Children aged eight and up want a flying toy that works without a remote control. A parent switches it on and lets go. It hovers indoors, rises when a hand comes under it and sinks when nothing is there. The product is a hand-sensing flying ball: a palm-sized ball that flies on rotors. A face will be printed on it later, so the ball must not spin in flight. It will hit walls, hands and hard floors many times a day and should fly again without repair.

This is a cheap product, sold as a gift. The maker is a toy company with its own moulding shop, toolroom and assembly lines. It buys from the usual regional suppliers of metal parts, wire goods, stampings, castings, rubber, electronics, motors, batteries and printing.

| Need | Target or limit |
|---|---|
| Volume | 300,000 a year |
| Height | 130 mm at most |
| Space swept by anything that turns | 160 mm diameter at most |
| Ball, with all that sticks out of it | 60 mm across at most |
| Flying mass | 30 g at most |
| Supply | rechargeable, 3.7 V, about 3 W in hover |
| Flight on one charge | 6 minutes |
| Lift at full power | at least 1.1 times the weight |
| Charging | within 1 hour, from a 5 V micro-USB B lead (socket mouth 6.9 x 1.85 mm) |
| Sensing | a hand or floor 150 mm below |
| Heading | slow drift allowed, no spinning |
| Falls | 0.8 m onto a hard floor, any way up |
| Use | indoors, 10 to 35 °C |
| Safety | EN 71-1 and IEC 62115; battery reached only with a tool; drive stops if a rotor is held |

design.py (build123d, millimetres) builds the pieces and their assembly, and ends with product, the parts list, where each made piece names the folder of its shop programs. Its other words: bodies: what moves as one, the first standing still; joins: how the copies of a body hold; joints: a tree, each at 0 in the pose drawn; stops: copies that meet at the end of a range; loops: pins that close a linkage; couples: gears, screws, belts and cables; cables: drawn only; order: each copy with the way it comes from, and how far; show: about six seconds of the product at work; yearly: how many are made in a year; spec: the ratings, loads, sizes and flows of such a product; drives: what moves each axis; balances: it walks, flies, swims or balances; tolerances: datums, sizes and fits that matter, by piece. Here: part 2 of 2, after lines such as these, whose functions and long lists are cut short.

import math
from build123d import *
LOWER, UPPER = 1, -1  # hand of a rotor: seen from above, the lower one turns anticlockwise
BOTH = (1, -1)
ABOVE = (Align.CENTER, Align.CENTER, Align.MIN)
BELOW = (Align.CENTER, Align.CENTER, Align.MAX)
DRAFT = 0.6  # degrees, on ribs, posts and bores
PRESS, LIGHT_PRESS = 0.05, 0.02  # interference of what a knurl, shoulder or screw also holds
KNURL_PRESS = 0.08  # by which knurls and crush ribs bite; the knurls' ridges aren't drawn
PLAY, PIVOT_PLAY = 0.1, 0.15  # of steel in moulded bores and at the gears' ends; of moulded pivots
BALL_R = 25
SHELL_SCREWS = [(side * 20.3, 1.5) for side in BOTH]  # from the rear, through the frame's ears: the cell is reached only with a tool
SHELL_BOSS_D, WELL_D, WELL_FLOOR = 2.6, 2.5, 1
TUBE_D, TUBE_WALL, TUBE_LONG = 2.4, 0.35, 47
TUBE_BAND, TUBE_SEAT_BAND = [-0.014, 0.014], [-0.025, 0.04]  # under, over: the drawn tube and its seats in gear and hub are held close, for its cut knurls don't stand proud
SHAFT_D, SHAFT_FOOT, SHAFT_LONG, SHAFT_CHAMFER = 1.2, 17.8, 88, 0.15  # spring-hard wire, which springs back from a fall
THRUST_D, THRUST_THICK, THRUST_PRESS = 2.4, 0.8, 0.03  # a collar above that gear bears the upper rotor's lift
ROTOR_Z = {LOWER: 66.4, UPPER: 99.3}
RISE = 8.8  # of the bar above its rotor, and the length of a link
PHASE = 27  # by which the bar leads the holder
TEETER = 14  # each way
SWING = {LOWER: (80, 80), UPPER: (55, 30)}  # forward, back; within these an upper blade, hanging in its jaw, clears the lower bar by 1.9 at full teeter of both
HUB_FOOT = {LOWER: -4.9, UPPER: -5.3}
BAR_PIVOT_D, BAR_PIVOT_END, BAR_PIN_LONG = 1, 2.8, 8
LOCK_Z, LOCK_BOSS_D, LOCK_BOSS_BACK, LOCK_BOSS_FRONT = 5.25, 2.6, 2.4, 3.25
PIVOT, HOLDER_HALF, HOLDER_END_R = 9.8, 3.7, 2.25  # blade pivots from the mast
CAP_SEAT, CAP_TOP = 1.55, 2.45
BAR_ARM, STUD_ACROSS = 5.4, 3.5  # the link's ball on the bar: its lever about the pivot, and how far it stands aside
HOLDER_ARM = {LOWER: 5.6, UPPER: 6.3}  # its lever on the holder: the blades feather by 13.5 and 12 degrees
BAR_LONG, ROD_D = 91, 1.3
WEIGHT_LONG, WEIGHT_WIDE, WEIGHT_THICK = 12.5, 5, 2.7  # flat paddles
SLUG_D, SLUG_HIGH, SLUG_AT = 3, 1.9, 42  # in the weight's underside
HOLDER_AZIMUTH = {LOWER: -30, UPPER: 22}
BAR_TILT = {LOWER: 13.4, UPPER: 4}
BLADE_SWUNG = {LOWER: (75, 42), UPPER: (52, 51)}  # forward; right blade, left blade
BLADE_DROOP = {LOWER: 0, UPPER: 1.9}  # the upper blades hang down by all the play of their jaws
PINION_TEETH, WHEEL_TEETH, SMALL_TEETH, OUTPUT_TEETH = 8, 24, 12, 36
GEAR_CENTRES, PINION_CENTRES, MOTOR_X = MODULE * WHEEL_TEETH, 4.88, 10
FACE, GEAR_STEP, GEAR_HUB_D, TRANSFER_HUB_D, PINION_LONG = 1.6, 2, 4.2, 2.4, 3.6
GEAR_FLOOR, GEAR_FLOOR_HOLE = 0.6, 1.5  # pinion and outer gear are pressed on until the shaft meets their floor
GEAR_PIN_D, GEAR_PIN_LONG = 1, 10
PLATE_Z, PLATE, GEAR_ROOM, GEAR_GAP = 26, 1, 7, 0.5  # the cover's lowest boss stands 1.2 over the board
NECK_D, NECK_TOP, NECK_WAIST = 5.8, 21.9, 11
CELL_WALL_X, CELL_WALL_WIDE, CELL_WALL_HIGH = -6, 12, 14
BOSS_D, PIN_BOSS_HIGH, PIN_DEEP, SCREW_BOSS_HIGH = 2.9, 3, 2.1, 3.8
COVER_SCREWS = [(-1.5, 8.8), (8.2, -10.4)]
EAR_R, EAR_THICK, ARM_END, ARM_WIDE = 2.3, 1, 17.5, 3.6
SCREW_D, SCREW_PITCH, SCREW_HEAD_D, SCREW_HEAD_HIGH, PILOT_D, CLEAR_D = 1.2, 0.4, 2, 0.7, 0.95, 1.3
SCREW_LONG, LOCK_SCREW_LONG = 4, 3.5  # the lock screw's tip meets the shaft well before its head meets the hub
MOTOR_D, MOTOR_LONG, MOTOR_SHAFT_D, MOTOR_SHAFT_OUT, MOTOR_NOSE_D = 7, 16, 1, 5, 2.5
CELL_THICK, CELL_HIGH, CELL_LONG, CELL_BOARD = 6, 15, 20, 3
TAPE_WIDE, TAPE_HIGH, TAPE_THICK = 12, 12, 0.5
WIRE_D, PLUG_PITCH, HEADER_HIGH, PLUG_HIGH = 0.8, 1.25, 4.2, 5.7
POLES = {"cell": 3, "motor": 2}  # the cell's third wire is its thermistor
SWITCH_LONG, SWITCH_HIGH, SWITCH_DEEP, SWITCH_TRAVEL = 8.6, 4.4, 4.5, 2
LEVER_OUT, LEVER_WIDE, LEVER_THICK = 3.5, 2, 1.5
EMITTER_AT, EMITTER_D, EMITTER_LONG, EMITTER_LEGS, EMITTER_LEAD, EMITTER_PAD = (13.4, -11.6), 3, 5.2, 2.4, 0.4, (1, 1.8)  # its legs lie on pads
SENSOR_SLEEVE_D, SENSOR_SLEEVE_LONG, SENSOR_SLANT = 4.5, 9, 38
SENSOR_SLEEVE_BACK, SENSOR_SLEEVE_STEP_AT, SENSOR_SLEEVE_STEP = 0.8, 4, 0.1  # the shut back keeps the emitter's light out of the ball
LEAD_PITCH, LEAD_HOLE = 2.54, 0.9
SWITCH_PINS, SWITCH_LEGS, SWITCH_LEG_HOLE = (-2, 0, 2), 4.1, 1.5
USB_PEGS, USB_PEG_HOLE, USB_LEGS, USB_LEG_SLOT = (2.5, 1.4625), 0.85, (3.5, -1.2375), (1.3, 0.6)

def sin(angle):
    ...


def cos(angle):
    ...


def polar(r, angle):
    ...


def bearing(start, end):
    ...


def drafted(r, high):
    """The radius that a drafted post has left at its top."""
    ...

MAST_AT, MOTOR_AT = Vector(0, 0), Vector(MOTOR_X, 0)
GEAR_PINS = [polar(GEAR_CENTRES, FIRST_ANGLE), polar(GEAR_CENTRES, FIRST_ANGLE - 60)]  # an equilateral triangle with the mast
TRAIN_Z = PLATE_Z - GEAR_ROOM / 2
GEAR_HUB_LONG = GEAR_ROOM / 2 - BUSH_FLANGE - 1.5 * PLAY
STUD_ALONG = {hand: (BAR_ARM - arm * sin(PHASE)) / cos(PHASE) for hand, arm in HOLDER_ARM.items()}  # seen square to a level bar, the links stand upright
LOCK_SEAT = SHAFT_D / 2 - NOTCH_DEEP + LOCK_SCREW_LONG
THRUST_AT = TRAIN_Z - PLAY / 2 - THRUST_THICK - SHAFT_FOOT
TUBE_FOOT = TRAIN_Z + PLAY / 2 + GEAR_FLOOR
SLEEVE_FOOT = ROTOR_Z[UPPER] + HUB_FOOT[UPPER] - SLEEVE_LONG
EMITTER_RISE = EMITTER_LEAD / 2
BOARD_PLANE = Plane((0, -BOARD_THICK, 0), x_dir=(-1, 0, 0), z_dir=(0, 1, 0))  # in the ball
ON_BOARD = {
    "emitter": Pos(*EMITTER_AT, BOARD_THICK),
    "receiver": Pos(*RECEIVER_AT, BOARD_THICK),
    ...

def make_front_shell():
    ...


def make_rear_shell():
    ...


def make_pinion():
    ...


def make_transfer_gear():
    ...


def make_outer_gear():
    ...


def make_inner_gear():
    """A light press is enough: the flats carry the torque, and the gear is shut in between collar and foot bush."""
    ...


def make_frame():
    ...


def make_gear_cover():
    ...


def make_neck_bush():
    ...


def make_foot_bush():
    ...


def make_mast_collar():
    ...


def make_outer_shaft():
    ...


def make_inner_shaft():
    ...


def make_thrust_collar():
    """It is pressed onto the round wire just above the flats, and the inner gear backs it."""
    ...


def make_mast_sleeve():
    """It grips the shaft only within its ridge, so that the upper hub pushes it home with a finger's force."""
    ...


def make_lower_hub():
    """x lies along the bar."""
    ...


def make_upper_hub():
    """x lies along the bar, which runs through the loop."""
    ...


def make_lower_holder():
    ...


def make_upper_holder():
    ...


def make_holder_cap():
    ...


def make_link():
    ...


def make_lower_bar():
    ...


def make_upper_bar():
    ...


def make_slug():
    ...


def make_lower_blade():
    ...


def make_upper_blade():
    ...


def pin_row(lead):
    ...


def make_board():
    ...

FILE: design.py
def make_sensor_sleeve():
    """A boot: the emitter goes in legs first, and the back closes round them."""
    r, bore_r, step, long = SENSOR_SLEEVE_D / 2, (EMITTER_D - PRESS) / 2, SENSOR_SLEEVE_STEP_AT, 1.5 * SENSOR_SLEEVE_LONG
    flare = (long - step) * sin(DRAFT)
    with BuildPart() as sleeve:
        with BuildSketch(Plane.XZ):
            outside = [(0, 0), (drafted(r, step), 0), (r, step), (r - SENSOR_SLEEVE_STEP, step), (r - SENSOR_SLEEVE_STEP - flare, long)]
            Polygon(*outside, (bore_r + flare, long), (bore_r, step), (bore_r, SENSOR_SLEEVE_BACK), (0, SENSOR_SLEEVE_BACK), align=None)
        revolve(axis=Axis.Z)
        fillet(sleeve.faces().sort_by(Axis.Z)[0].edges(), 0.3)
        split(bisect_by=Plane((0, 0, SENSOR_SLEEVE_LONG), z_dir=(sin(SENSOR_SLANT), 0, cos(SENSOR_SLANT))), keep=Keep.BOTTOM)
        with GridLocations(LEAD_PITCH, 0, 2, 1):
            Box(EMITTER_LEAD - PRESS, EMITTER_LEAD - PRESS, SENSOR_SLEEVE_BACK, align=ABOVE, mode=Mode.SUBTRACT)
    return sleeve.part


def make_foam_tape():
    with BuildPart() as tape:
        with BuildSketch():
            RectangleRounded(TAPE_WIDE, TAPE_HIGH, 1)
        extrude(amount=TAPE_THICK)
    return tape.part


def make_cell():
    with BuildPart() as cell:
        with Locations((-CELL_BOARD / 2, 0, 0)):
            Box(CELL_LONG - CELL_BOARD, CELL_HIGH, CELL_THICK, align=ABOVE)
        fillet(cell.edges().filter_by(Axis.X), 1.5)
        fillet(cell.faces().sort_by(Axis.X)[0].edges(), 0.6)
    return cell.part


def make_cell_guard():
    with BuildPart() as guard:  # protection board and thermistor under tape
        with Locations(((CELL_LONG - CELL_BOARD) / 2, 0, CELL_THICK / 2)):
            Box(CELL_BOARD, CELL_HIGH - 2, CELL_THICK - 2)
        fillet(guard.faces().sort_by(Axis.X)[-1].edges(), 0.5)
    return guard.part


def make_motor_can():
    with BuildPart() as can:
        Cylinder(MOTOR_D / 2, MOTOR_LONG, align=BELOW)
        fillet(can.edges().group_by(Axis.Z)[-1], 0.4)
        Cylinder(MOTOR_NOSE_D / 2, 0.5, align=ABOVE)
        with Locations((0, 0, -MOTOR_LONG)):  # the brush cap lies inside the rim
            Cylinder(MOTOR_D / 2 - 0.5, 0.8, mode=Mode.SUBTRACT)
        with Locations((0, 0, 0.5)):
            Hole(MOTOR_SHAFT_D / 2 + 0.03, MOTOR_LONG - 1.5)
    return can.part


def make_motor_shaft():
    with BuildPart() as shaft:
        with Locations((0, 0, MOTOR_SHAFT_OUT)):
            Cylinder(MOTOR_SHAFT_D / 2, MOTOR_SHAFT_OUT + MOTOR_LONG - 3, align=BELOW)
        chamfer(shaft.edges().group_by(Axis.Z)[-1], 0.1)
    return shaft.part


def make_switch_body():
    with BuildPart() as body:
        Box(SWITCH_LONG, SWITCH_DEEP, SWITCH_HIGH, align=ABOVE)
        with Locations((0, -SWITCH_DEEP / 2, SWITCH_HIGH / 2)):
            Box(LEVER_WIDE + SWITCH_TRAVEL, 2, LEVER_THICK + 0.2, mode=Mode.SUBTRACT)
        with Locations(*[(x, 0) for x in SWITCH_PINS]):
            Box(0.6, 0.4, 2, align=BELOW)
        with GridLocations(2 * SWITCH_LEGS, 0, 2, 1):
            Box(0.3, 1.1, 2, align=BELOW)
    return body.part


def make_switch_lever():
    with BuildPart() as lever:
        with Locations((SWITCH_TRAVEL / 2, 0.95 - SWITCH_DEEP / 2, SWITCH_HIGH / 2)):
            Box(LEVER_WIDE, LEVER_OUT + 0.95, LEVER_THICK, align=(Align.CENTER, Align.MAX, Align.CENTER))
    return lever.part


def make_usb_socket():
    """Micro-USB B receptacle: mouth 6.9 x 1.85, toward -y."""
    with BuildPart() as socket:
        with BuildSketch(Plane.XZ.offset(-2.1)):
            Polygon((-2.9, 0), (2.9, 0), (3.75, 1), (3.75, 2.45), (-3.75, 2.45), (-3.75, 1), align=None)
        extrude(amount=5.5)
        with BuildSketch(Plane.XZ.offset(-0.4)):
            Polygon((-2.7, 0.3), (2.7, 0.3), (3.45, 1.1), (3.45, 2.15), (-3.45, 2.15), (-3.45, 1.1), align=None)
            with Locations((0, 1.55)):
                Rectangle(5, 0.6, mode=Mode.SUBTRACT)
        extrude(amount=4, mode=Mode.SUBTRACT)
        for (x, y), size in ((USB_PEGS, (0.5, 0.5, 1.2)), (USB_LEGS, (0.3, 0.8, 1.9))):
            with Locations(*[(side * x, y, -0.9) for side in BOTH]):
                Box(*size, align=ABOVE)
    return socket.part


def make_emitter():
    """T-1 lamp without a flange, on straight legs; it shines along -y."""
    with BuildPart() as lamp:
        with Locations(Location((0, -EMITTER_LEGS, EMITTER_RISE), (90, 0, 0))):
            Cylinder(EMITTER_D / 2, EMITTER_LONG, align=ABOVE)
            fillet(lamp.edges().group_by(Axis.Y)[0], 1.4)
        with GridLocations(LEAD_PITCH, 0, 2, 1), Locations((0, -EMITTER_LEGS, 0)):
            Box(EMITTER_LEAD, EMITTER_LEGS + EMITTER_PAD[1] / 3, EMITTER_LEAD, align=(Align.CENTER, Align.MIN, Align.MIN))
    return lamp.part


def make_receiver():
    """Its lens looks along -y."""
    with BuildPart() as receiver:
        Box(5, 2.8, 6.95, align=ABOVE)
        with Locations((0, -1.4, 4.3)):
            Sphere(2)
        with Locations((0, 1, 0)):
            Box(5, 0.4, 6.95, align=(Align.CENTER, Align.MIN, Align.MIN))
        with GridLocations(LEAD_PITCH, 0, 3, 1):
            Box(0.5, 0.4, 2, align=BELOW)
    return receiver.part


def plug_outline(lead, play=0):
    """The plug's section, with its key."""
    with BuildSketch() as outline:
        with Locations((0, 0.45)):
            Rectangle(POLES[lead] * PLUG_PITCH + 0.7 + play, 2.1 + play)
        with Locations((0, 1.5)):
            Rectangle(1 + play, 1.2)
    return outline.sketch


def header(lead):
    with BuildPart() as housing:
        with Locations((0, 0.45, 0)):
            Box(POLES[lead] * PLUG_PITCH + 1.75, 3.2, HEADER_HIGH, align=ABOVE)
        with BuildSketch(Plane.XY.offset(1.2)):
            add(plug_outline(lead, -PRESS))
        extrude(amount=HEADER_HIGH, mode=Mode.SUBTRACT)
        with GridLocations(PLUG_PITCH, 0, POLES[lead], 1):
            Box(0.3, 0.3, 2, align=BELOW)
    return housing.part


def plug(lead):
    with BuildPart() as housing:
        with BuildSketch(Plane.XY.offset(1.2)):
            add(plug_outline(lead))
        extrude(amount=PLUG_HIGH - 1.2)
        with Locations((0, 0.45, PLUG_HIGH)):
            Box(POLES[lead] * PLUG_PITCH + 1.75, 2.1, 0.8, align=BELOW)
    return housing.part


def make_header():
    return header("motor")


def make_plug():
    return plug("motor")


def make_cell_header():
    return header("cell")


def make_cell_plug():
    return plug("cell")


def tapping_screw(long):
    with BuildPart() as screw:
        Cylinder(SCREW_HEAD_D / 2, SCREW_HEAD_HIGH, align=ABOVE)
        fillet(screw.edges().group_by(Axis.Z)[-1], 0.35)
        with BuildSketch(Plane.XY.offset(SCREW_HEAD_HIGH)):  # cross recess
            Rectangle(1.2, 0.28)
            Rectangle(0.28, 1.2)
        extrude(amount=-0.45, mode=Mode.SUBTRACT)
        Cylinder(SCREW_D / 2, long, align=BELOW)
        chamfer(screw.edges().group_by(Axis.Z)[0], 0.2)
    return screw.part


def make_screw():
    return tapping_screw(SCREW_LONG)


def make_lock_screw():
    return tapping_screw(LOCK_SCREW_LONG)


def dowel(d, long):
    with BuildPart() as pin:
        Cylinder(d / 2, long, align=ABOVE)
        chamfer(pin.edges().filter_by(GeomType.CIRCLE), d / 10)
    return pin.part


def make_gear_pin():
    return dowel(GEAR_PIN_D, GEAR_PIN_LONG)


def make_bar_pin():
    return dowel(BAR_PIVOT_D, BAR_PIN_LONG)


# ---------------------------------------------------------------- places


def point(place, *at):
    return (place * Pos(*at)).position


def way(place, *along):
    return point(place, *along) - place.position


def in_mesh(at, teeth, mate_at, mate_teeth, mate_turn):
    """How far a gear is turned so that a gap takes its mate's tooth."""
    line = bearing(mate_at, at)
    return line + 180 + (180 - (mate_turn - line) * mate_teeth) / teeth


def feather(hand, tilt):
    """The holder's angle that the links give at this tilt of the bar."""
    return -hand * math.degrees(math.asin(BAR_ARM / HOLDER_ARM[hand] * sin(tilt)))


FLIP = Rot(180, 0, 0)
BALL = Pos(0, 0, BALL_R)
FRAME = Pos(0, 0, PLATE_Z)
MOTOR = Pos(MOTOR_X, 0, PLATE_Z + PLATE) * FLIP
BOARD = BALL * BOARD_PLANE.location
MOUNTED = {part: BOARD * place for part, place in ON_BOARD.items()}
SENSOR_SLEEVE = MOUNTED["emitter"] * Location((0, SENSOR_SLEEVE_BACK - EMITTER_LEGS, EMITTER_RISE), (90, 0, 0))
TAPE = Pos(CELL_WALL_X, 0, PLATE_Z + PLATE) * Rot(0, DRAFT, 0) * Plane((0, 0, CELL_HIGH / 2 + 0.5), x_dir=(0, 1, 0), z_dir=(-1, 0, 0)).location
CELL = TAPE * Pos(0, 0, TAPE_THICK)
SECOND_TURN = in_mesh(GEAR_PINS[1], SMALL_TEETH, MAST_AT, OUTPUT_TEETH, HOLDER_AZIMUTH[UPPER] + UPPER * PHASE)
FIRST_TURN = in_mesh(GEAR_PINS[0], WHEEL_TEETH, GEAR_PINS[1], WHEEL_TEETH, SECOND_TURN)
TRANSFER_GEARS = [Pos(GEAR_PINS[0]) * Pos(0, 0, TRAIN_Z) * Rot(0, 0, FIRST_TURN), Pos(GEAR_PINS[1]) * Pos(0, 0, TRAIN_Z) * Rot(0, 0, SECOND_TURN) * FLIP]
PINION = Pos(MOTOR_X, 0, PLATE_Z + PLATE - MOTOR_SHAFT_OUT - GEAR_FLOOR + PINION_LONG) * Rot(0, 0, in_mesh(MOTOR_AT, PINION_TEETH, GEAR_PINS[0], WHEEL_TEETH, FIRST_TURN)) * FLIP
OUTER_GEAR = Pos(0, 0, TRAIN_Z + PLAY / 2 + GEAR_HUB_LONG) * Rot(0, 0, in_mesh(MAST_AT, OUTPUT_TEETH, GEAR_PINS[0], SMALL_TEETH, FIRST_TURN)) * FLIP
HANDS = {LOWER: "lower", UPPER: "upper"}
HUB = {hand: Pos(0, 0, ROTOR_Z[hand]) * Rot(0, 0, HOLDER_AZIMUTH[hand] + hand * PHASE) for hand in HANDS}
INNER_SHAFT = HUB[UPPER] * Pos(0, 0, SHAFT_FOOT - ROTOR_Z[UPPER])
INNER_GEAR = INNER_SHAFT * Pos(0, 0, THRUST_AT + THRUST_THICK - GEAR_HUB_LONG)
BAR = {hand: HUB[hand] * Pos(0, 0, RISE) * Rot(0, BAR_TILT[hand], 0) for hand in HANDS}
HOLDER = {hand: HUB[hand] * Rot(0, 0, -hand * PHASE) * Rot(feather(hand, BAR_TILT[hand]), 0, 0) for hand in HANDS}
PIVOTS = {hand: [HOLDER[hand] * Rot(0, 0, turn) * Pos(PIVOT, 0, 0) for turn in (0, 180)] for hand in HANDS}
BLADES = {hand: [pivot * Rot(0, 0, hand * swung) * Rot(0, BLADE_DROOP[hand], 0) for pivot, swung in zip(PIVOTS[hand], BLADE_SWUNG[hand])] for hand in HANDS}


def link_place(hand, side):
    low = point(HOLDER[hand], side * STUD_ALONG[hand], side * hand * HOLDER_ARM[hand], 0)
    high = point(BAR[hand], side * BAR_ARM, side * hand * STUD_ACROSS, 0)
    up = (high - low).normalized()
    across = up.cross(polar(side * hand, HOLDER_AZIMUTH[hand] + 90))
    return Plane((low + high - up * RISE) / 2, x_dir=across, z_dir=across.cross(up)).location


LINKS = {hand: [link_place(hand, side) for side in BOTH] for hand in HANDS}

if __name__ == "__main__":
    screw, link, slug, cap = make_screw(), make_link(), make_slug(), make_holder_cap()
    lower_blade, upper_blade, transfer_gear = make_lower_blade(), make_upper_blade(), make_transfer_gear()
    assembly = Compound(children=[
        BALL * make_front_shell(),  # Front shell-1
        BALL * make_rear_shell(),  # Rear shell-1
        FRAME * make_frame(),  # Frame-1
        FRAME * make_gear_cover(),  # Gear cover-1
        *[FRAME * Pos(x, y, -PLATE) * FLIP * screw for x, y in COVER_SCREWS],  # Screw
        FRAME * Pos(0, 0, NECK_TOP) * make_mast_collar(),  # Mast collar-1
        FRAME * make_neck_bush(),  # Neck bush-1
        FRAME * Pos(0, 0, -GEAR_ROOM) * FLIP * make_foot_bush(),  # Foot bush-1
        *[FRAME * Pos(at) * Pos(0, 0, PIN_DEEP - GEAR_PIN_LONG) * make_gear_pin() for at in GEAR_PINS],  # Gear pin
        MOTOR * make_motor_can(),  # Motor can-1
        MOTOR * make_motor_shaft(),  # Motor shaft-1
        PINION * make_pinion(),  # Pinion-1
        *[place * transfer_gear for place in TRANSFER_GEARS],  # Transfer gear
        OUTER_GEAR * make_outer_gear(),  # Outer gear-1
        INNER_GEAR * make_inner_gear(),  # Inner gear-1
        Pos(0, 0, TUBE_FOOT) * make_outer_shaft(),  # Outer shaft-1
        INNER_SHAFT * make_inner_shaft(),  # Inner shaft-1
        INNER_SHAFT * Pos(0, 0, THRUST_AT) * make_thrust_collar(),  # Thrust collar-1
        Pos(0, 0, SLEEVE_FOOT) * make_mast_sleeve(),  # Mast sleeve-1
        HUB[LOWER] * make_lower_hub(),  # Lower hub-1
        HUB[UPPER] * make_upper_hub(),  # Upper hub-1
        HUB[UPPER] * Location((0, -LOCK_SEAT, LOCK_Z), (90, 0, 0)) * make_lock_screw(),  # Lock screw-1
        HUB[UPPER] * Location((0, BAR_PIN_LONG / 2, RISE), (90, 0, 0)) * make_bar_pin(),  # Bar pin-1
        HOLDER[LOWER] * make_lower_holder(),  # Lower holder-1
        HOLDER[UPPER] * make_upper_holder(),  # Upper holder-1
        *[HOLDER[hand] * cap for hand in HANDS],  # Holder cap
        *[pivot * Pos(0, 0, CAP_SEAT) * screw for hand in HANDS for pivot in PIVOTS[hand]],  # Screw
        *[place * lower_blade for place in BLADES[LOWER]],  # Lower blade
        *[place * upper_blade for place in BLADES[UPPER]],  # Upper blade
        BAR[LOWER] * make_lower_bar(),  # Lower bar-1
        BAR[UPPER] * make_upper_bar(),  # Upper bar-1
        *[BAR[hand] * Pos(side * SLUG_AT, 0, -WEIGHT_THICK / 2) * slug for hand in HANDS for side in BOTH],  # Slug
        *[place * link for hand in HANDS for place in LINKS[hand]],  # Link
        BOARD * make_board(),  # Board-1
        MOUNTED["switch"] * make_switch_body(),  # Switch body-1
        MOUNTED["switch"] * make_switch_lever(),  # Switch lever-1
        MOUNTED["usb"] * make_usb_socket(),  # USB socket-1
        MOUNTED["emitter"] * make_emitter(),  # Infrared emitter-1
        MOUNTED["receiver"] * make_receiver(),  # Infrared receiver-1
        SENSOR_SLEEVE * make_sensor_sleeve(),  # Sensor sleeve-1
        MOUNTED["motor"] * make_header(),  # Header-1
        MOUNTED["motor"] * make_plug(),  # Plug-1
        MOUNTED["cell"] * make_cell_header(),  # Cell header-1
        MOUNTED["cell"] * make_cell_plug(),  # Cell plug-1
        TAPE * make_foam_tape(),  # Foam tape-1
        CELL * make_cell(),  # Cell-1
        CELL * make_cell_guard(),  # Cell guard-1
        *[BALL * Location((x, EAR_THICK / 2 + WELL_FLOOR, z), (-90, 0, 0)) * screw for x, z in SHELL_SCREWS],  # Screw
    ])


# ---------------------------------------------------------------- product

UP, DOWN, FRONT, REAR = [0, 0, 1], [0, 0, -1], [0, -1, 0], [0, 1, 0]
YELLOW, BLACK, NATURAL, MILKY = "#f2e600 plastic", "black plastic", "white plastic", "#eeebd9 plastic"
WIRE_COLOURS = {"cell": ("red", "black", "white"), "motor": ("blue", "red")}  # from pin 1
CELL_VOLTS, MOTOR_OHMS = 3.7, 0.9
MOTOR_NAME = f"coreless motor 7 x 16, knurled shaft 1, {CELL_VOLTS} V, 46000 rpm, {MOTOR_OHMS} ohm"
SWITCH_NAME = "right-angle slide switch SK-12D07, SPDT, 0.3 A, 2 mm travel"
CELL_NAME = "lithium polymer pouch cell 601517, 3.7 V, 75 mAh, 20 C, 2 C charge, with protection board (trips at 2 A), 10k thermistor and three leads"
RATIO = WHEEL_TEETH / PINION_TEETH * OUTPUT_TEETH / SMALL_TEETH
# At 24 g, hover is 3150 rpm and 4.3 mN m for both rotors, at 0.8 A; full throttle is 3500 rpm at 1 A, and lifts 1.2 times the weight.
MOTOR_RPM, MOTOR_NM_PER_A, IDLE_A, FULL_A, LIMIT_A, GEAR_EFFICIENCY = 31500, 0.00075, 0.07, 1, 1.5, 0.85  # the controller limits the current by a shunt
ROTOR_NM_PER_A = MOTOR_NM_PER_A * RATIO * GEAR_EFFICIENCY


def made(name, material, finish, **more):
    return {name: {"folder": name.lower().replace(" ", "_"), "material": material, "finish": finish, **more}}


def bought(name, sold_as, material, finish, grams, **more):
    return {name: {"bought": sold_as, "material": material, "finish": finish, "grams": grams, **more}}


def bought_screw(name, long, grams):
    thread = {"male": True, "d": SCREW_D, "pitch": -SCREW_PITCH, "from": [0, 0, 0], "to": [0, 0, -long]}
    return bought(name, f"thread-forming screw for plastics PB {SCREW_D} x {long}, pan head, cross recess", "steel, nickel plated", "nickel", grams, threads=[thread])


def hinge(name, on, place, axis, moves=None, **more):
    return {"name": name, "type": "hinge", "on": on, "moves": moves or name, "at": place.position, "axis": way(place, *axis), **more}


def copies(name, hand, each=2, before=0):
    """The copies of a piece that belong to one head."""
    return [f"{name}-{before + each * (hand == UPPER) + k + 1}" for k in range(each)]


def head_bodies(hand):
    name, Name = HANDS[hand], HANDS[hand].title()
    return {
        f"{name} holder": [f"{Name} holder-1", *copies("Holder cap", hand, 1), *copies("Screw", hand, before=len(COVER_SCREWS))],
        f"{name} bar": [f"{Name} bar-1", *copies("Slug", hand)],
        **{f"{name} blade {k + 1}": [f"{Name} blade-{k + 1}"] for k in range(2)},
        **{f"{name} link {k + 1}": [copy] for k, copy in enumerate(copies("Link", hand))},
    }


def swing_range(hand, k):
    forward, back = SWING[hand]
    return [-back - BLADE_SWUNG[hand][k], forward - BLADE_SWUNG[hand][k]]


def teeter_range(hand):
    return [-TEETER - BAR_TILT[hand], TEETER - BAR_TILT[hand]]


def head_joints(hand):
    """Bars and blades hang loose at rest, and are held out by their spin."""
    name = HANDS[hand]
    return [
        hinge(f"{name} teeter", f"{name} rotor", BAR[hand], (0, 1, 0), f"{name} bar", range=teeter_range(hand), holds_by="load"),
        {**hinge(f"{name} feather", f"{name} rotor", HUB[hand], (0, 0, 1), f"{name} holder"), "type": "turn-slide", "about": way(HOLDER[hand], 1, 0, 0)},
        *[hinge(f"{name} swing {k + 1}", f"{name} holder", place, (0, 0, hand), f"{name} blade {k + 1}", range=swing_range(hand, k), holds_by="load") for k, place in enumerate(PIVOTS[hand])],
        *[{**hinge(f"{name} link {k + 1}", f"{name} bar", place * Pos(0, RISE, 0), (0, 1, 0)), "type": "ball"} for k, place in enumerate(LINKS[hand])],
    ]


def head_stops(hand):
    name, Name = HANDS[hand], HANDS[hand].title()
    return [
        *[{"joint": f"{name} teeter", "at": end, "between": [f"{Name} bar-1", f"{Name} hub-1"]} for end in teeter_range(hand)],
        *[{"joint": f"{name} swing {k + 1}", "at": end, "between": [f"{Name} blade-{k + 1}", f"{Name} holder-1"]} for k in range(2) for end in swing_range(hand, k)],
    ]


def put(copy, start=None, travel=None, **more):
    return {"put": [copy] if isinstance(copy, str) else copy, **({"from": start, "travel": travel} if start else {}), **more}


def head_steps(hand):
    name, Name = HANDS[hand], HANDS[hand].title()
    holder_up, bar_up, mast = way(HOLDER[hand], 0, 0, 1), way(BAR[hand], 0, 0, 1), HUB[hand].position
    if hand == LOWER:  # cap and bar come down level, and tilt in their place
        cap_turn = {"at": mast, "axis": way(HOLDER[hand], 1, 0, 0), "angle": -feather(hand, BAR_TILT[hand])}
        bar_steps = [put("@lower bar", UP, 15, turn={"at": BAR[hand].position, "axis": way(BAR[hand], 0, 1, 0), "angle": -BAR_TILT[hand]})]
    else:  # the cap's window passes the loop lengthwise; the bar steps aside so that its ball stud passes
        cap_turn = {"at": mast, "axis": UP, "angle": 90 - PHASE}
        path = [(2.6, 0, 0), (0, -1.8, 0), (6, 0, 0), (0, 1.8, 0), (BAR_LONG / 2, 0, 0)]
        bar_steps = [put("@upper bar", path=[way(BAR[hand], *move) for move in path]), put("Bar pin-1", way(HUB[hand], 0, -1, 0), 12)]
    return [
        {"group": f"{name} bar", "steps": [put(f"{Name} bar-1"), put(copies("Slug", hand), -bar_up, 5)]},
        {"group": f"{name} blades", "steps": [put(f"{Name} holder-1"), put([f"{Name} blade-1", f"{Name} blade-2"], holder_up, 6)]},
        {"group": f"{name} head", "steps": [
            put(f"{Name} hub-1"),
            put(copies("Holder cap", hand, 1), UP, 25, turn=cap_turn),
            put(f"@{name} blades", path=[holder_up * -2, Vector(DOWN) * 12]),
            put(copies("Screw", hand, before=len(COVER_SCREWS)), holder_up, 6),
            *bar_steps,
            *[put(copy, way(place, 0, 0, 1), 4) for copy, place in zip(copies("Link", hand), LINKS[hand])],
        ]},
    ]


def lead(header, start, leaves, via):
    """The wires of one lead, side by side from their source to their plug; start gives each one's first point."""
    ways = [[(start(x), leaves), *[(Vector(at) - Vector(x, 0, 0), along) for at, along in via], (point(MOUNTED[header], x, 0, PLUG_HIGH), FRONT)] for x in pin_row(header)]
    return [{"d": WIRE_D, "finish": f"{colour} plastic", "through": [["ball", at, along] for at, along in through]} for colour, through in zip(WIRE_COLOURS[header], ways)]


product = {
    "name": "Hand-sensing flying ball",
    "yearly": 300000,
    "pieces": {
        **made("Front shell", "ABS", YELLOW),
        **made("Rear shell", "ABS", YELLOW),
        **made("Frame", "PA6", BLACK),  # the motor's can reaches about 90 deg C by the end of a flight at 24 g, and about 110 at 29 g, to be tested
        **made("Gear cover", "PA6", BLACK),
        **made("Mast collar", "PA6", BLACK),
        **made("Neck bush", "brass C360", "brass"),
        **made("Foot bush", "brass C360", "brass"),
        **made("Pinion", "PA6", NATURAL),
        **made("Transfer gear", "PA6", NATURAL),
        **made("Outer gear", "acetal (POM)", NATURAL),
        **made("Inner gear", "acetal (POM)", NATURAL),
        **made("Outer shaft", "stainless steel 304", "stainless steel"),  # hard-drawn tube; it bears 300 MPa when the inner shaft reaches its limit
        **made("Inner shaft", "stainless spring steel 301", "stainless steel"),  # only cut and ground, so it keeps its temper of about 1500 MPa
        **made("Thrust collar", "brass C360", "brass"),
        **made("Mast sleeve", "PP", BLACK),
        **made("Lower hub", "PA6", BLACK),
        **made("Upper hub", "PA6", BLACK),
        **made("Lower holder", "acetal (POM)", BLACK),
        **made("Upper holder", "acetal (POM)", BLACK),
        **made("Holder cap", "acetal (POM)", BLACK),
        **made("Lower blade", "PP", MILKY),
        **made("Upper blade", "PP", MILKY),
        **made("Lower bar", "acetal (POM)", BLACK),
        **made("Upper bar", "acetal (POM)", BLACK),
        **made("Slug", "brass C260", "brass"),
        **made("Link", "PA6", BLACK),
        **made("Board", "FR4", "green"),
        **made("Sensor sleeve", "TPE", BLACK),  # carbon black, opaque at 940 nm
        **made("Foam tape", "foam", "white"),  # sticky on both faces
        **bought_screw("Screw", SCREW_LONG, 0.04),
        **bought_screw("Lock screw", LOCK_SCREW_LONG, 0.035),
        "Gear pin": {"bought": f"ISO2338 {GEAR_PIN_D}x{GEAR_PIN_LONG}"},
        **bought("Bar pin", f"knurled pin {BAR_PIVOT_D} x {BAR_PIN_LONG}, the knurl at one end", "steel", "blackened steel", 0.05),
        **bought("Motor can", MOTOR_NAME, "steel, nickel plated", "nickel", 2.5),
        **bought("Motor shaft", MOTOR_NAME, "stainless steel", "steel", 0.15),
        **bought("Switch body", SWITCH_NAME, "zinc steel", "zinc steel", 0.37),
        **bought("Switch lever", SWITCH_NAME, "pom", BLACK, 0.04),
        **bought("USB socket", "micro-USB B receptacle, 5 V, Molex 105017", "stainless steel", "nickel", 0.2),
        **bought("Infrared emitter", "infrared LED 3 mm, flangeless, 940 nm, 100 mA", "epoxy", "clear", 0.1),
        **bought("Infrared receiver", "infrared receiver 38 kHz, 2.5 to 5.5 V, TSOP38238", "epoxy", BLACK, 0.25),
        **bought("Header", "keyed header, 2 pins, 1.25 pitch, 1.5 A, PicoBlade 53047", "PA6", NATURAL, 0.06),
        **bought("Plug", "keyed plug, 2 pins, 1.25 pitch, 1.5 A, PicoBlade 51021", "PA6", NATURAL, 0.04),
        **bought("Cell header", "keyed header, 3 pins, 1.25 pitch, 1.5 A, PicoBlade 53047", "PA6", NATURAL, 0.08),
        **bought("Cell plug", "keyed plug, 3 pins, 1.25 pitch, 1.5 A, PicoBlade 51021", "PA6", NATURAL, 0.05),
        **bought("Cell", CELL_NAME, "foil pouch, lithium polymer", "silver foil", 2.1),
        **bought("Cell guard", CELL_NAME, "circuit board under polyimide tape", "yellow tape", 0.2),
    },

    "tolerances": {
        "Outer shaft": {"features": [{"at": [TUBE_D / 2, 0, TUBE_LONG / 2], "size": TUBE_BAND}]},
        "Outer gear": {"features": [{"at": [0, 0, (GEAR_HUB_LONG - GEAR_FLOOR) / 2], "d": TUBE_D - KNURL_PRESS, "size": TUBE_SEAT_BAND}]},
        "Lower hub": {"features": [{"at": [0, 0, HUB_FOOT[LOWER] / 2], "d": TUBE_D - KNURL_PRESS, "size": TUBE_SEAT_BAND}]},
    },
    "bodies": {
        "ball": ["Frame-1"],
        "motor": ["Motor shaft-1", "Pinion-1"],
        "first gear": ["Transfer gear-1"],
        "second gear": ["Transfer gear-2"],
        "lower rotor": ["Outer shaft-1", "Outer gear-1", "Lower hub-1"],
        "upper rotor": ["Inner shaft-1", "Thrust collar-1", "Inner gear-1", "Mast sleeve-1", "Upper hub-1", "Lock screw-1", "Bar pin-1"],
        **head_bodies(LOWER),
        **head_bodies(UPPER),
        "switch": ["Switch lever-1"],
    },
    "joins": [
        *[[copy, "Frame-1", "press"] for copy in ("Mast collar-1", "Neck bush-1", "Gear pin-1", "Gear pin-2", "Motor can-1")],
        ["Motor can-1", "Frame-1", "glue"],  # silicone adhesive for 150 deg C, which holds when heat and damp have eased the ribs
        ["Foot bush-1", "Gear cover-1", "press"],
        ["Pinion-1", "Motor shaft-1", "press"],
        *[[copy, "Outer shaft-1", "press"] for copy in ("Outer gear-1", "Lower hub-1")],
        *[[copy, "Inner shaft-1", "press"] for copy in ("Thrust collar-1", "Inner gear-1", "Mast sleeve-1")],
        ["Bar pin-1", "Upper hub-1", "press"],
        *[[copy, f"{HANDS[hand].title()} bar-1", "press"] for hand in HANDS for copy in copies("Slug", hand)],
        *[[copy, "Board-1", "solder"] for copy in ("Switch body-1", "USB socket-1", "Infrared emitter-1", "Infrared receiver-1", "Header-1", "Cell header-1")],
        ["Plug-1", "Header-1", "press"],  # friction latches
        ["Cell plug-1", "Cell header-1", "press"],
        ["Sensor sleeve-1", "Infrared emitter-1", "press"],
        ["Foam tape-1", "Frame-1", "glue"],
        ["Cell-1", "Foam tape-1", "glue"],
        ["Cell guard-1", "Cell-1", "solder"],
    ],
    "joints": [
        *[hinge(f"{name} rotor", "ball", HUB[hand], (0, 0, 1)) for hand, name in HANDS.items()],
        hinge("motor", "ball", PINION, (0, 0, -1)),
        hinge("first gear", "ball", TRANSFER_GEARS[0], (0, 0, 1)),
        hinge("second gear", "ball", TRANSFER_GEARS[1], (0, 0, -1)),
        *head_joints(LOWER),
        *head_joints(UPPER),
        {**hinge("switch", "ball", MOUNTED["switch"] * Pos(0, 0, SWITCH_HIGH / 2), (-1, 0, 0)), "type": "slide", "range": [0, SWITCH_TRAVEL]},
    ],
    "stops": [*head_stops(LOWER), *head_stops(UPPER), *[{"joint": "switch", "at": end, "between": ["Switch lever-1", "Switch body-1"]} for end in (0, SWITCH_TRAVEL)]],
    "loops": [{"between": [f"{name} link {k + 1}", f"{name} holder"], "type": "ball", "at": place.position, "axis": way(place, 0, 0, 1)} for hand, name in HANDS.items() for k, place in enumerate(LINKS[hand])],
    "couples": [
        {"follows": "first gear", "drive": "lower rotor", "ratio": -OUTPUT_TEETH / SMALL_TEETH, "between": ["Transfer gear-1", "Outer gear-1"]},
        {"follows": "motor", "drive": "first gear", "ratio": -WHEEL_TEETH / PINION_TEETH, "between": ["Pinion-1", "Transfer gear-1"]},
        {"follows": "second gear", "drive": "first gear", "ratio": -1, "between": ["Transfer gear-2", "Transfer gear-1"]},
        {"follows": "upper rotor", "drive": "second gear", "ratio": -SMALL_TEETH / OUTPUT_TEETH, "between": ["Inner gear-1", "Transfer gear-2"]},
    ],
    # One drive: the upper rotor is geared to the lower, and the two share its torque. The gears run greased.
    "drives": [{"joint": "lower rotor", "by": ["Motor can-1", "Motor shaft-1"], "rated": (FULL_A - IDLE_A) * ROTOR_NM_PER_A, "peak": (LIMIT_A - IDLE_A) * ROTOR_NM_PER_A, "speed": round(6 * MOTOR_RPM / RATIO)}],
    "balances": True,
    # VBUS  5 V, 0.16 A: from the USB socket J1 to the charger U2 and the red lamp D7, which goes out when the cell is full.
    # CHARGE  4.2 V, 0.15 A for half an hour: from U2 to the cell, only with the slide switch SW1 at off, so that no load hangs on it.
    #       U2 reads the cell's thermistor by the white wire, and charges only from 0 to 45 deg C.
    # VBAT  3.7 V, 0.9 A in hover, 1 A climbing, 1.5 A at most: from the cell by the red and black wires to the header BT1.
    #       The cell's protection board is the fuse, at 2 A, and ends overcharge and deep discharge.
    # VCC   3.7 V, 0.05 A: from VBAT with SW1 at on. SW1 is the stop: at off, Q2 breaks the motor's circuit whatever Q1 and U1 do.
    # Motor: from VBAT by header J2 and the red and blue wires, then through Q2, the throttle Q1 and the shunt R9; flywheel diode D1.
    #       U1 reads R9, divides by its own duty, and holds the motor's current to 1.5 A.
    #       Soft start: 3 s after switching on, and at every later rise, the throttle climbs by its whole range in 1 s at the fastest.
    #       The rotors then reach hover speed in about 1 s on 1.4 A at most, under the limit even on a full cell.
    #       Cut-out: U1 stops the motor after 0.5 s on end at the limit, which only a blocked rotor causes; a run-up without the ramp would stay there 0.33 s.
    # Emitter D2, receiver U3 (fed through the filter R11, C5) and four lamps: on the board, at pins of the controller U1. No brake, encoder or fan.
    "cables": [
        *lead("cell", lambda x: point(CELL, CELL_LONG / 2, 0, CELL_THICK / 2 + x), REAR, [((-13.5, 14, 27), (-0.5, 0, -1))]),
        *lead("motor", lambda x: point(MOTOR, -x, 0, 0.4 - MOTOR_LONG), UP, [((MOTOR_X, 3, 45.6), REAR), ((MOTOR_X + 0.8, 6.6, 42), (0.3, 0.4, -1)), ((16, 10.5, 25), (0.3, 0, -1))]),
    ],
    "order": [
        {"group": "motor", "steps": [put(["Motor can-1", "Motor shaft-1"]), put("Pinion-1", DOWN, 6)]},
        {"group": "inner shaft", "steps": [put("Inner shaft-1"), put("Thrust collar-1", DOWN, 8), put("Inner gear-1", DOWN, 8)]},  # the gear pushes the collar the last tenths home
        {"group": "cover", "steps": [put("Gear cover-1"), put("Foot bush-1", UP, 12)]},
        *head_steps(LOWER),
        *head_steps(UPPER),
        {"group": "outer shaft", "steps": [put("Outer shaft-1"), put("@lower head", UP, 12)]},  # the tube's foot stands on the anvil
        {"group": "emitter", "steps": [put("Sensor sleeve-1"), put("Infrared emitter-1", DOWN, 15)]},
        {"group": "board", "steps": [
            put("Board-1"),
            put(["Switch body-1", "Switch lever-1"], REAR, 6),
            put(["USB socket-1", "Infrared receiver-1", "Header-1", "Cell header-1"], REAR, 6),
            put("@emitter", REAR, 6),
        ]},
        {"group": "drive", "steps": [
            put("Frame-1"),
            put(["Neck bush-1", "Gear pin-1", "Gear pin-2"], DOWN, 6),
            put("Mast collar-1", UP, 6),
            put("@motor", UP, 20),
            put("@outer shaft", UP, 32),
            put("Outer gear-1", DOWN, 10),  # the lower hub's top stands on the anvil; nothing is pressed through the gearbox
            put("Transfer gear-1", DOWN, 10),
            put("Transfer gear-2", DOWN, 10),
            put("@inner shaft", DOWN, 92),
            put("@cover", DOWN, 12),
            put(["Screw-1", "Screw-2"], DOWN, 12),
            put("Mast sleeve-1", UP, 30),
            put("@upper head", UP, 15),
            put("Lock screw-1", way(HUB[UPPER], 0, -1, 0), 6),
            put("Foam tape-1", [-1, 0, 0], 10),
            put(["Cell-1", "Cell guard-1"], path=[[-2, 0, 0], [0, 25, 0]]),
        ]},
        put("Front shell-1"),
        put("@board", REAR, 15),
        put("@drive", REAR, 30),
        put(["Plug-1", "Cell plug-1"], REAR, 8),
        put("Rear shell-1", REAR, 30),
        put(["Screw-7", "Screw-8"], REAR, 20),
    ],
    "show": [
        {"move": {"switch": SWITCH_TRAVEL}, "seconds": 0.5},
        {"light": True, "seconds": 0.3},
        {"move": {"lower rotor": 180, **{f"{name} teeter": -BAR_TILT[hand] for hand, name in HANDS.items()}, **{f"{name} swing {k + 1}": -BLADE_SWUNG[hand][k] for hand, name in HANDS.items() for k in range(2)}}, "seconds": 1.3},
        {"move": {"lower rotor": 900, **{f"{name} teeter": -BAR_TILT[hand] - 12 for hand, name in HANDS.items()}}, "seconds": 1.3, "steady": True},
        {"move": {"lower rotor": 1800, **{f"{name} teeter": -BAR_TILT[hand] + 12 for hand, name in HANDS.items()}}, "seconds": 1.3, "steady": True},
        {"move": {"lower rotor": 2880, **{f"{name} teeter": -BAR_TILT[hand] for hand, name in HANDS.items()}}, "seconds": 1.3, "steady": True},
    ],
    "spec": {"grams": 26, "volts": CELL_VOLTS, "watts": 3.4, "run_hours": 0.1},
}
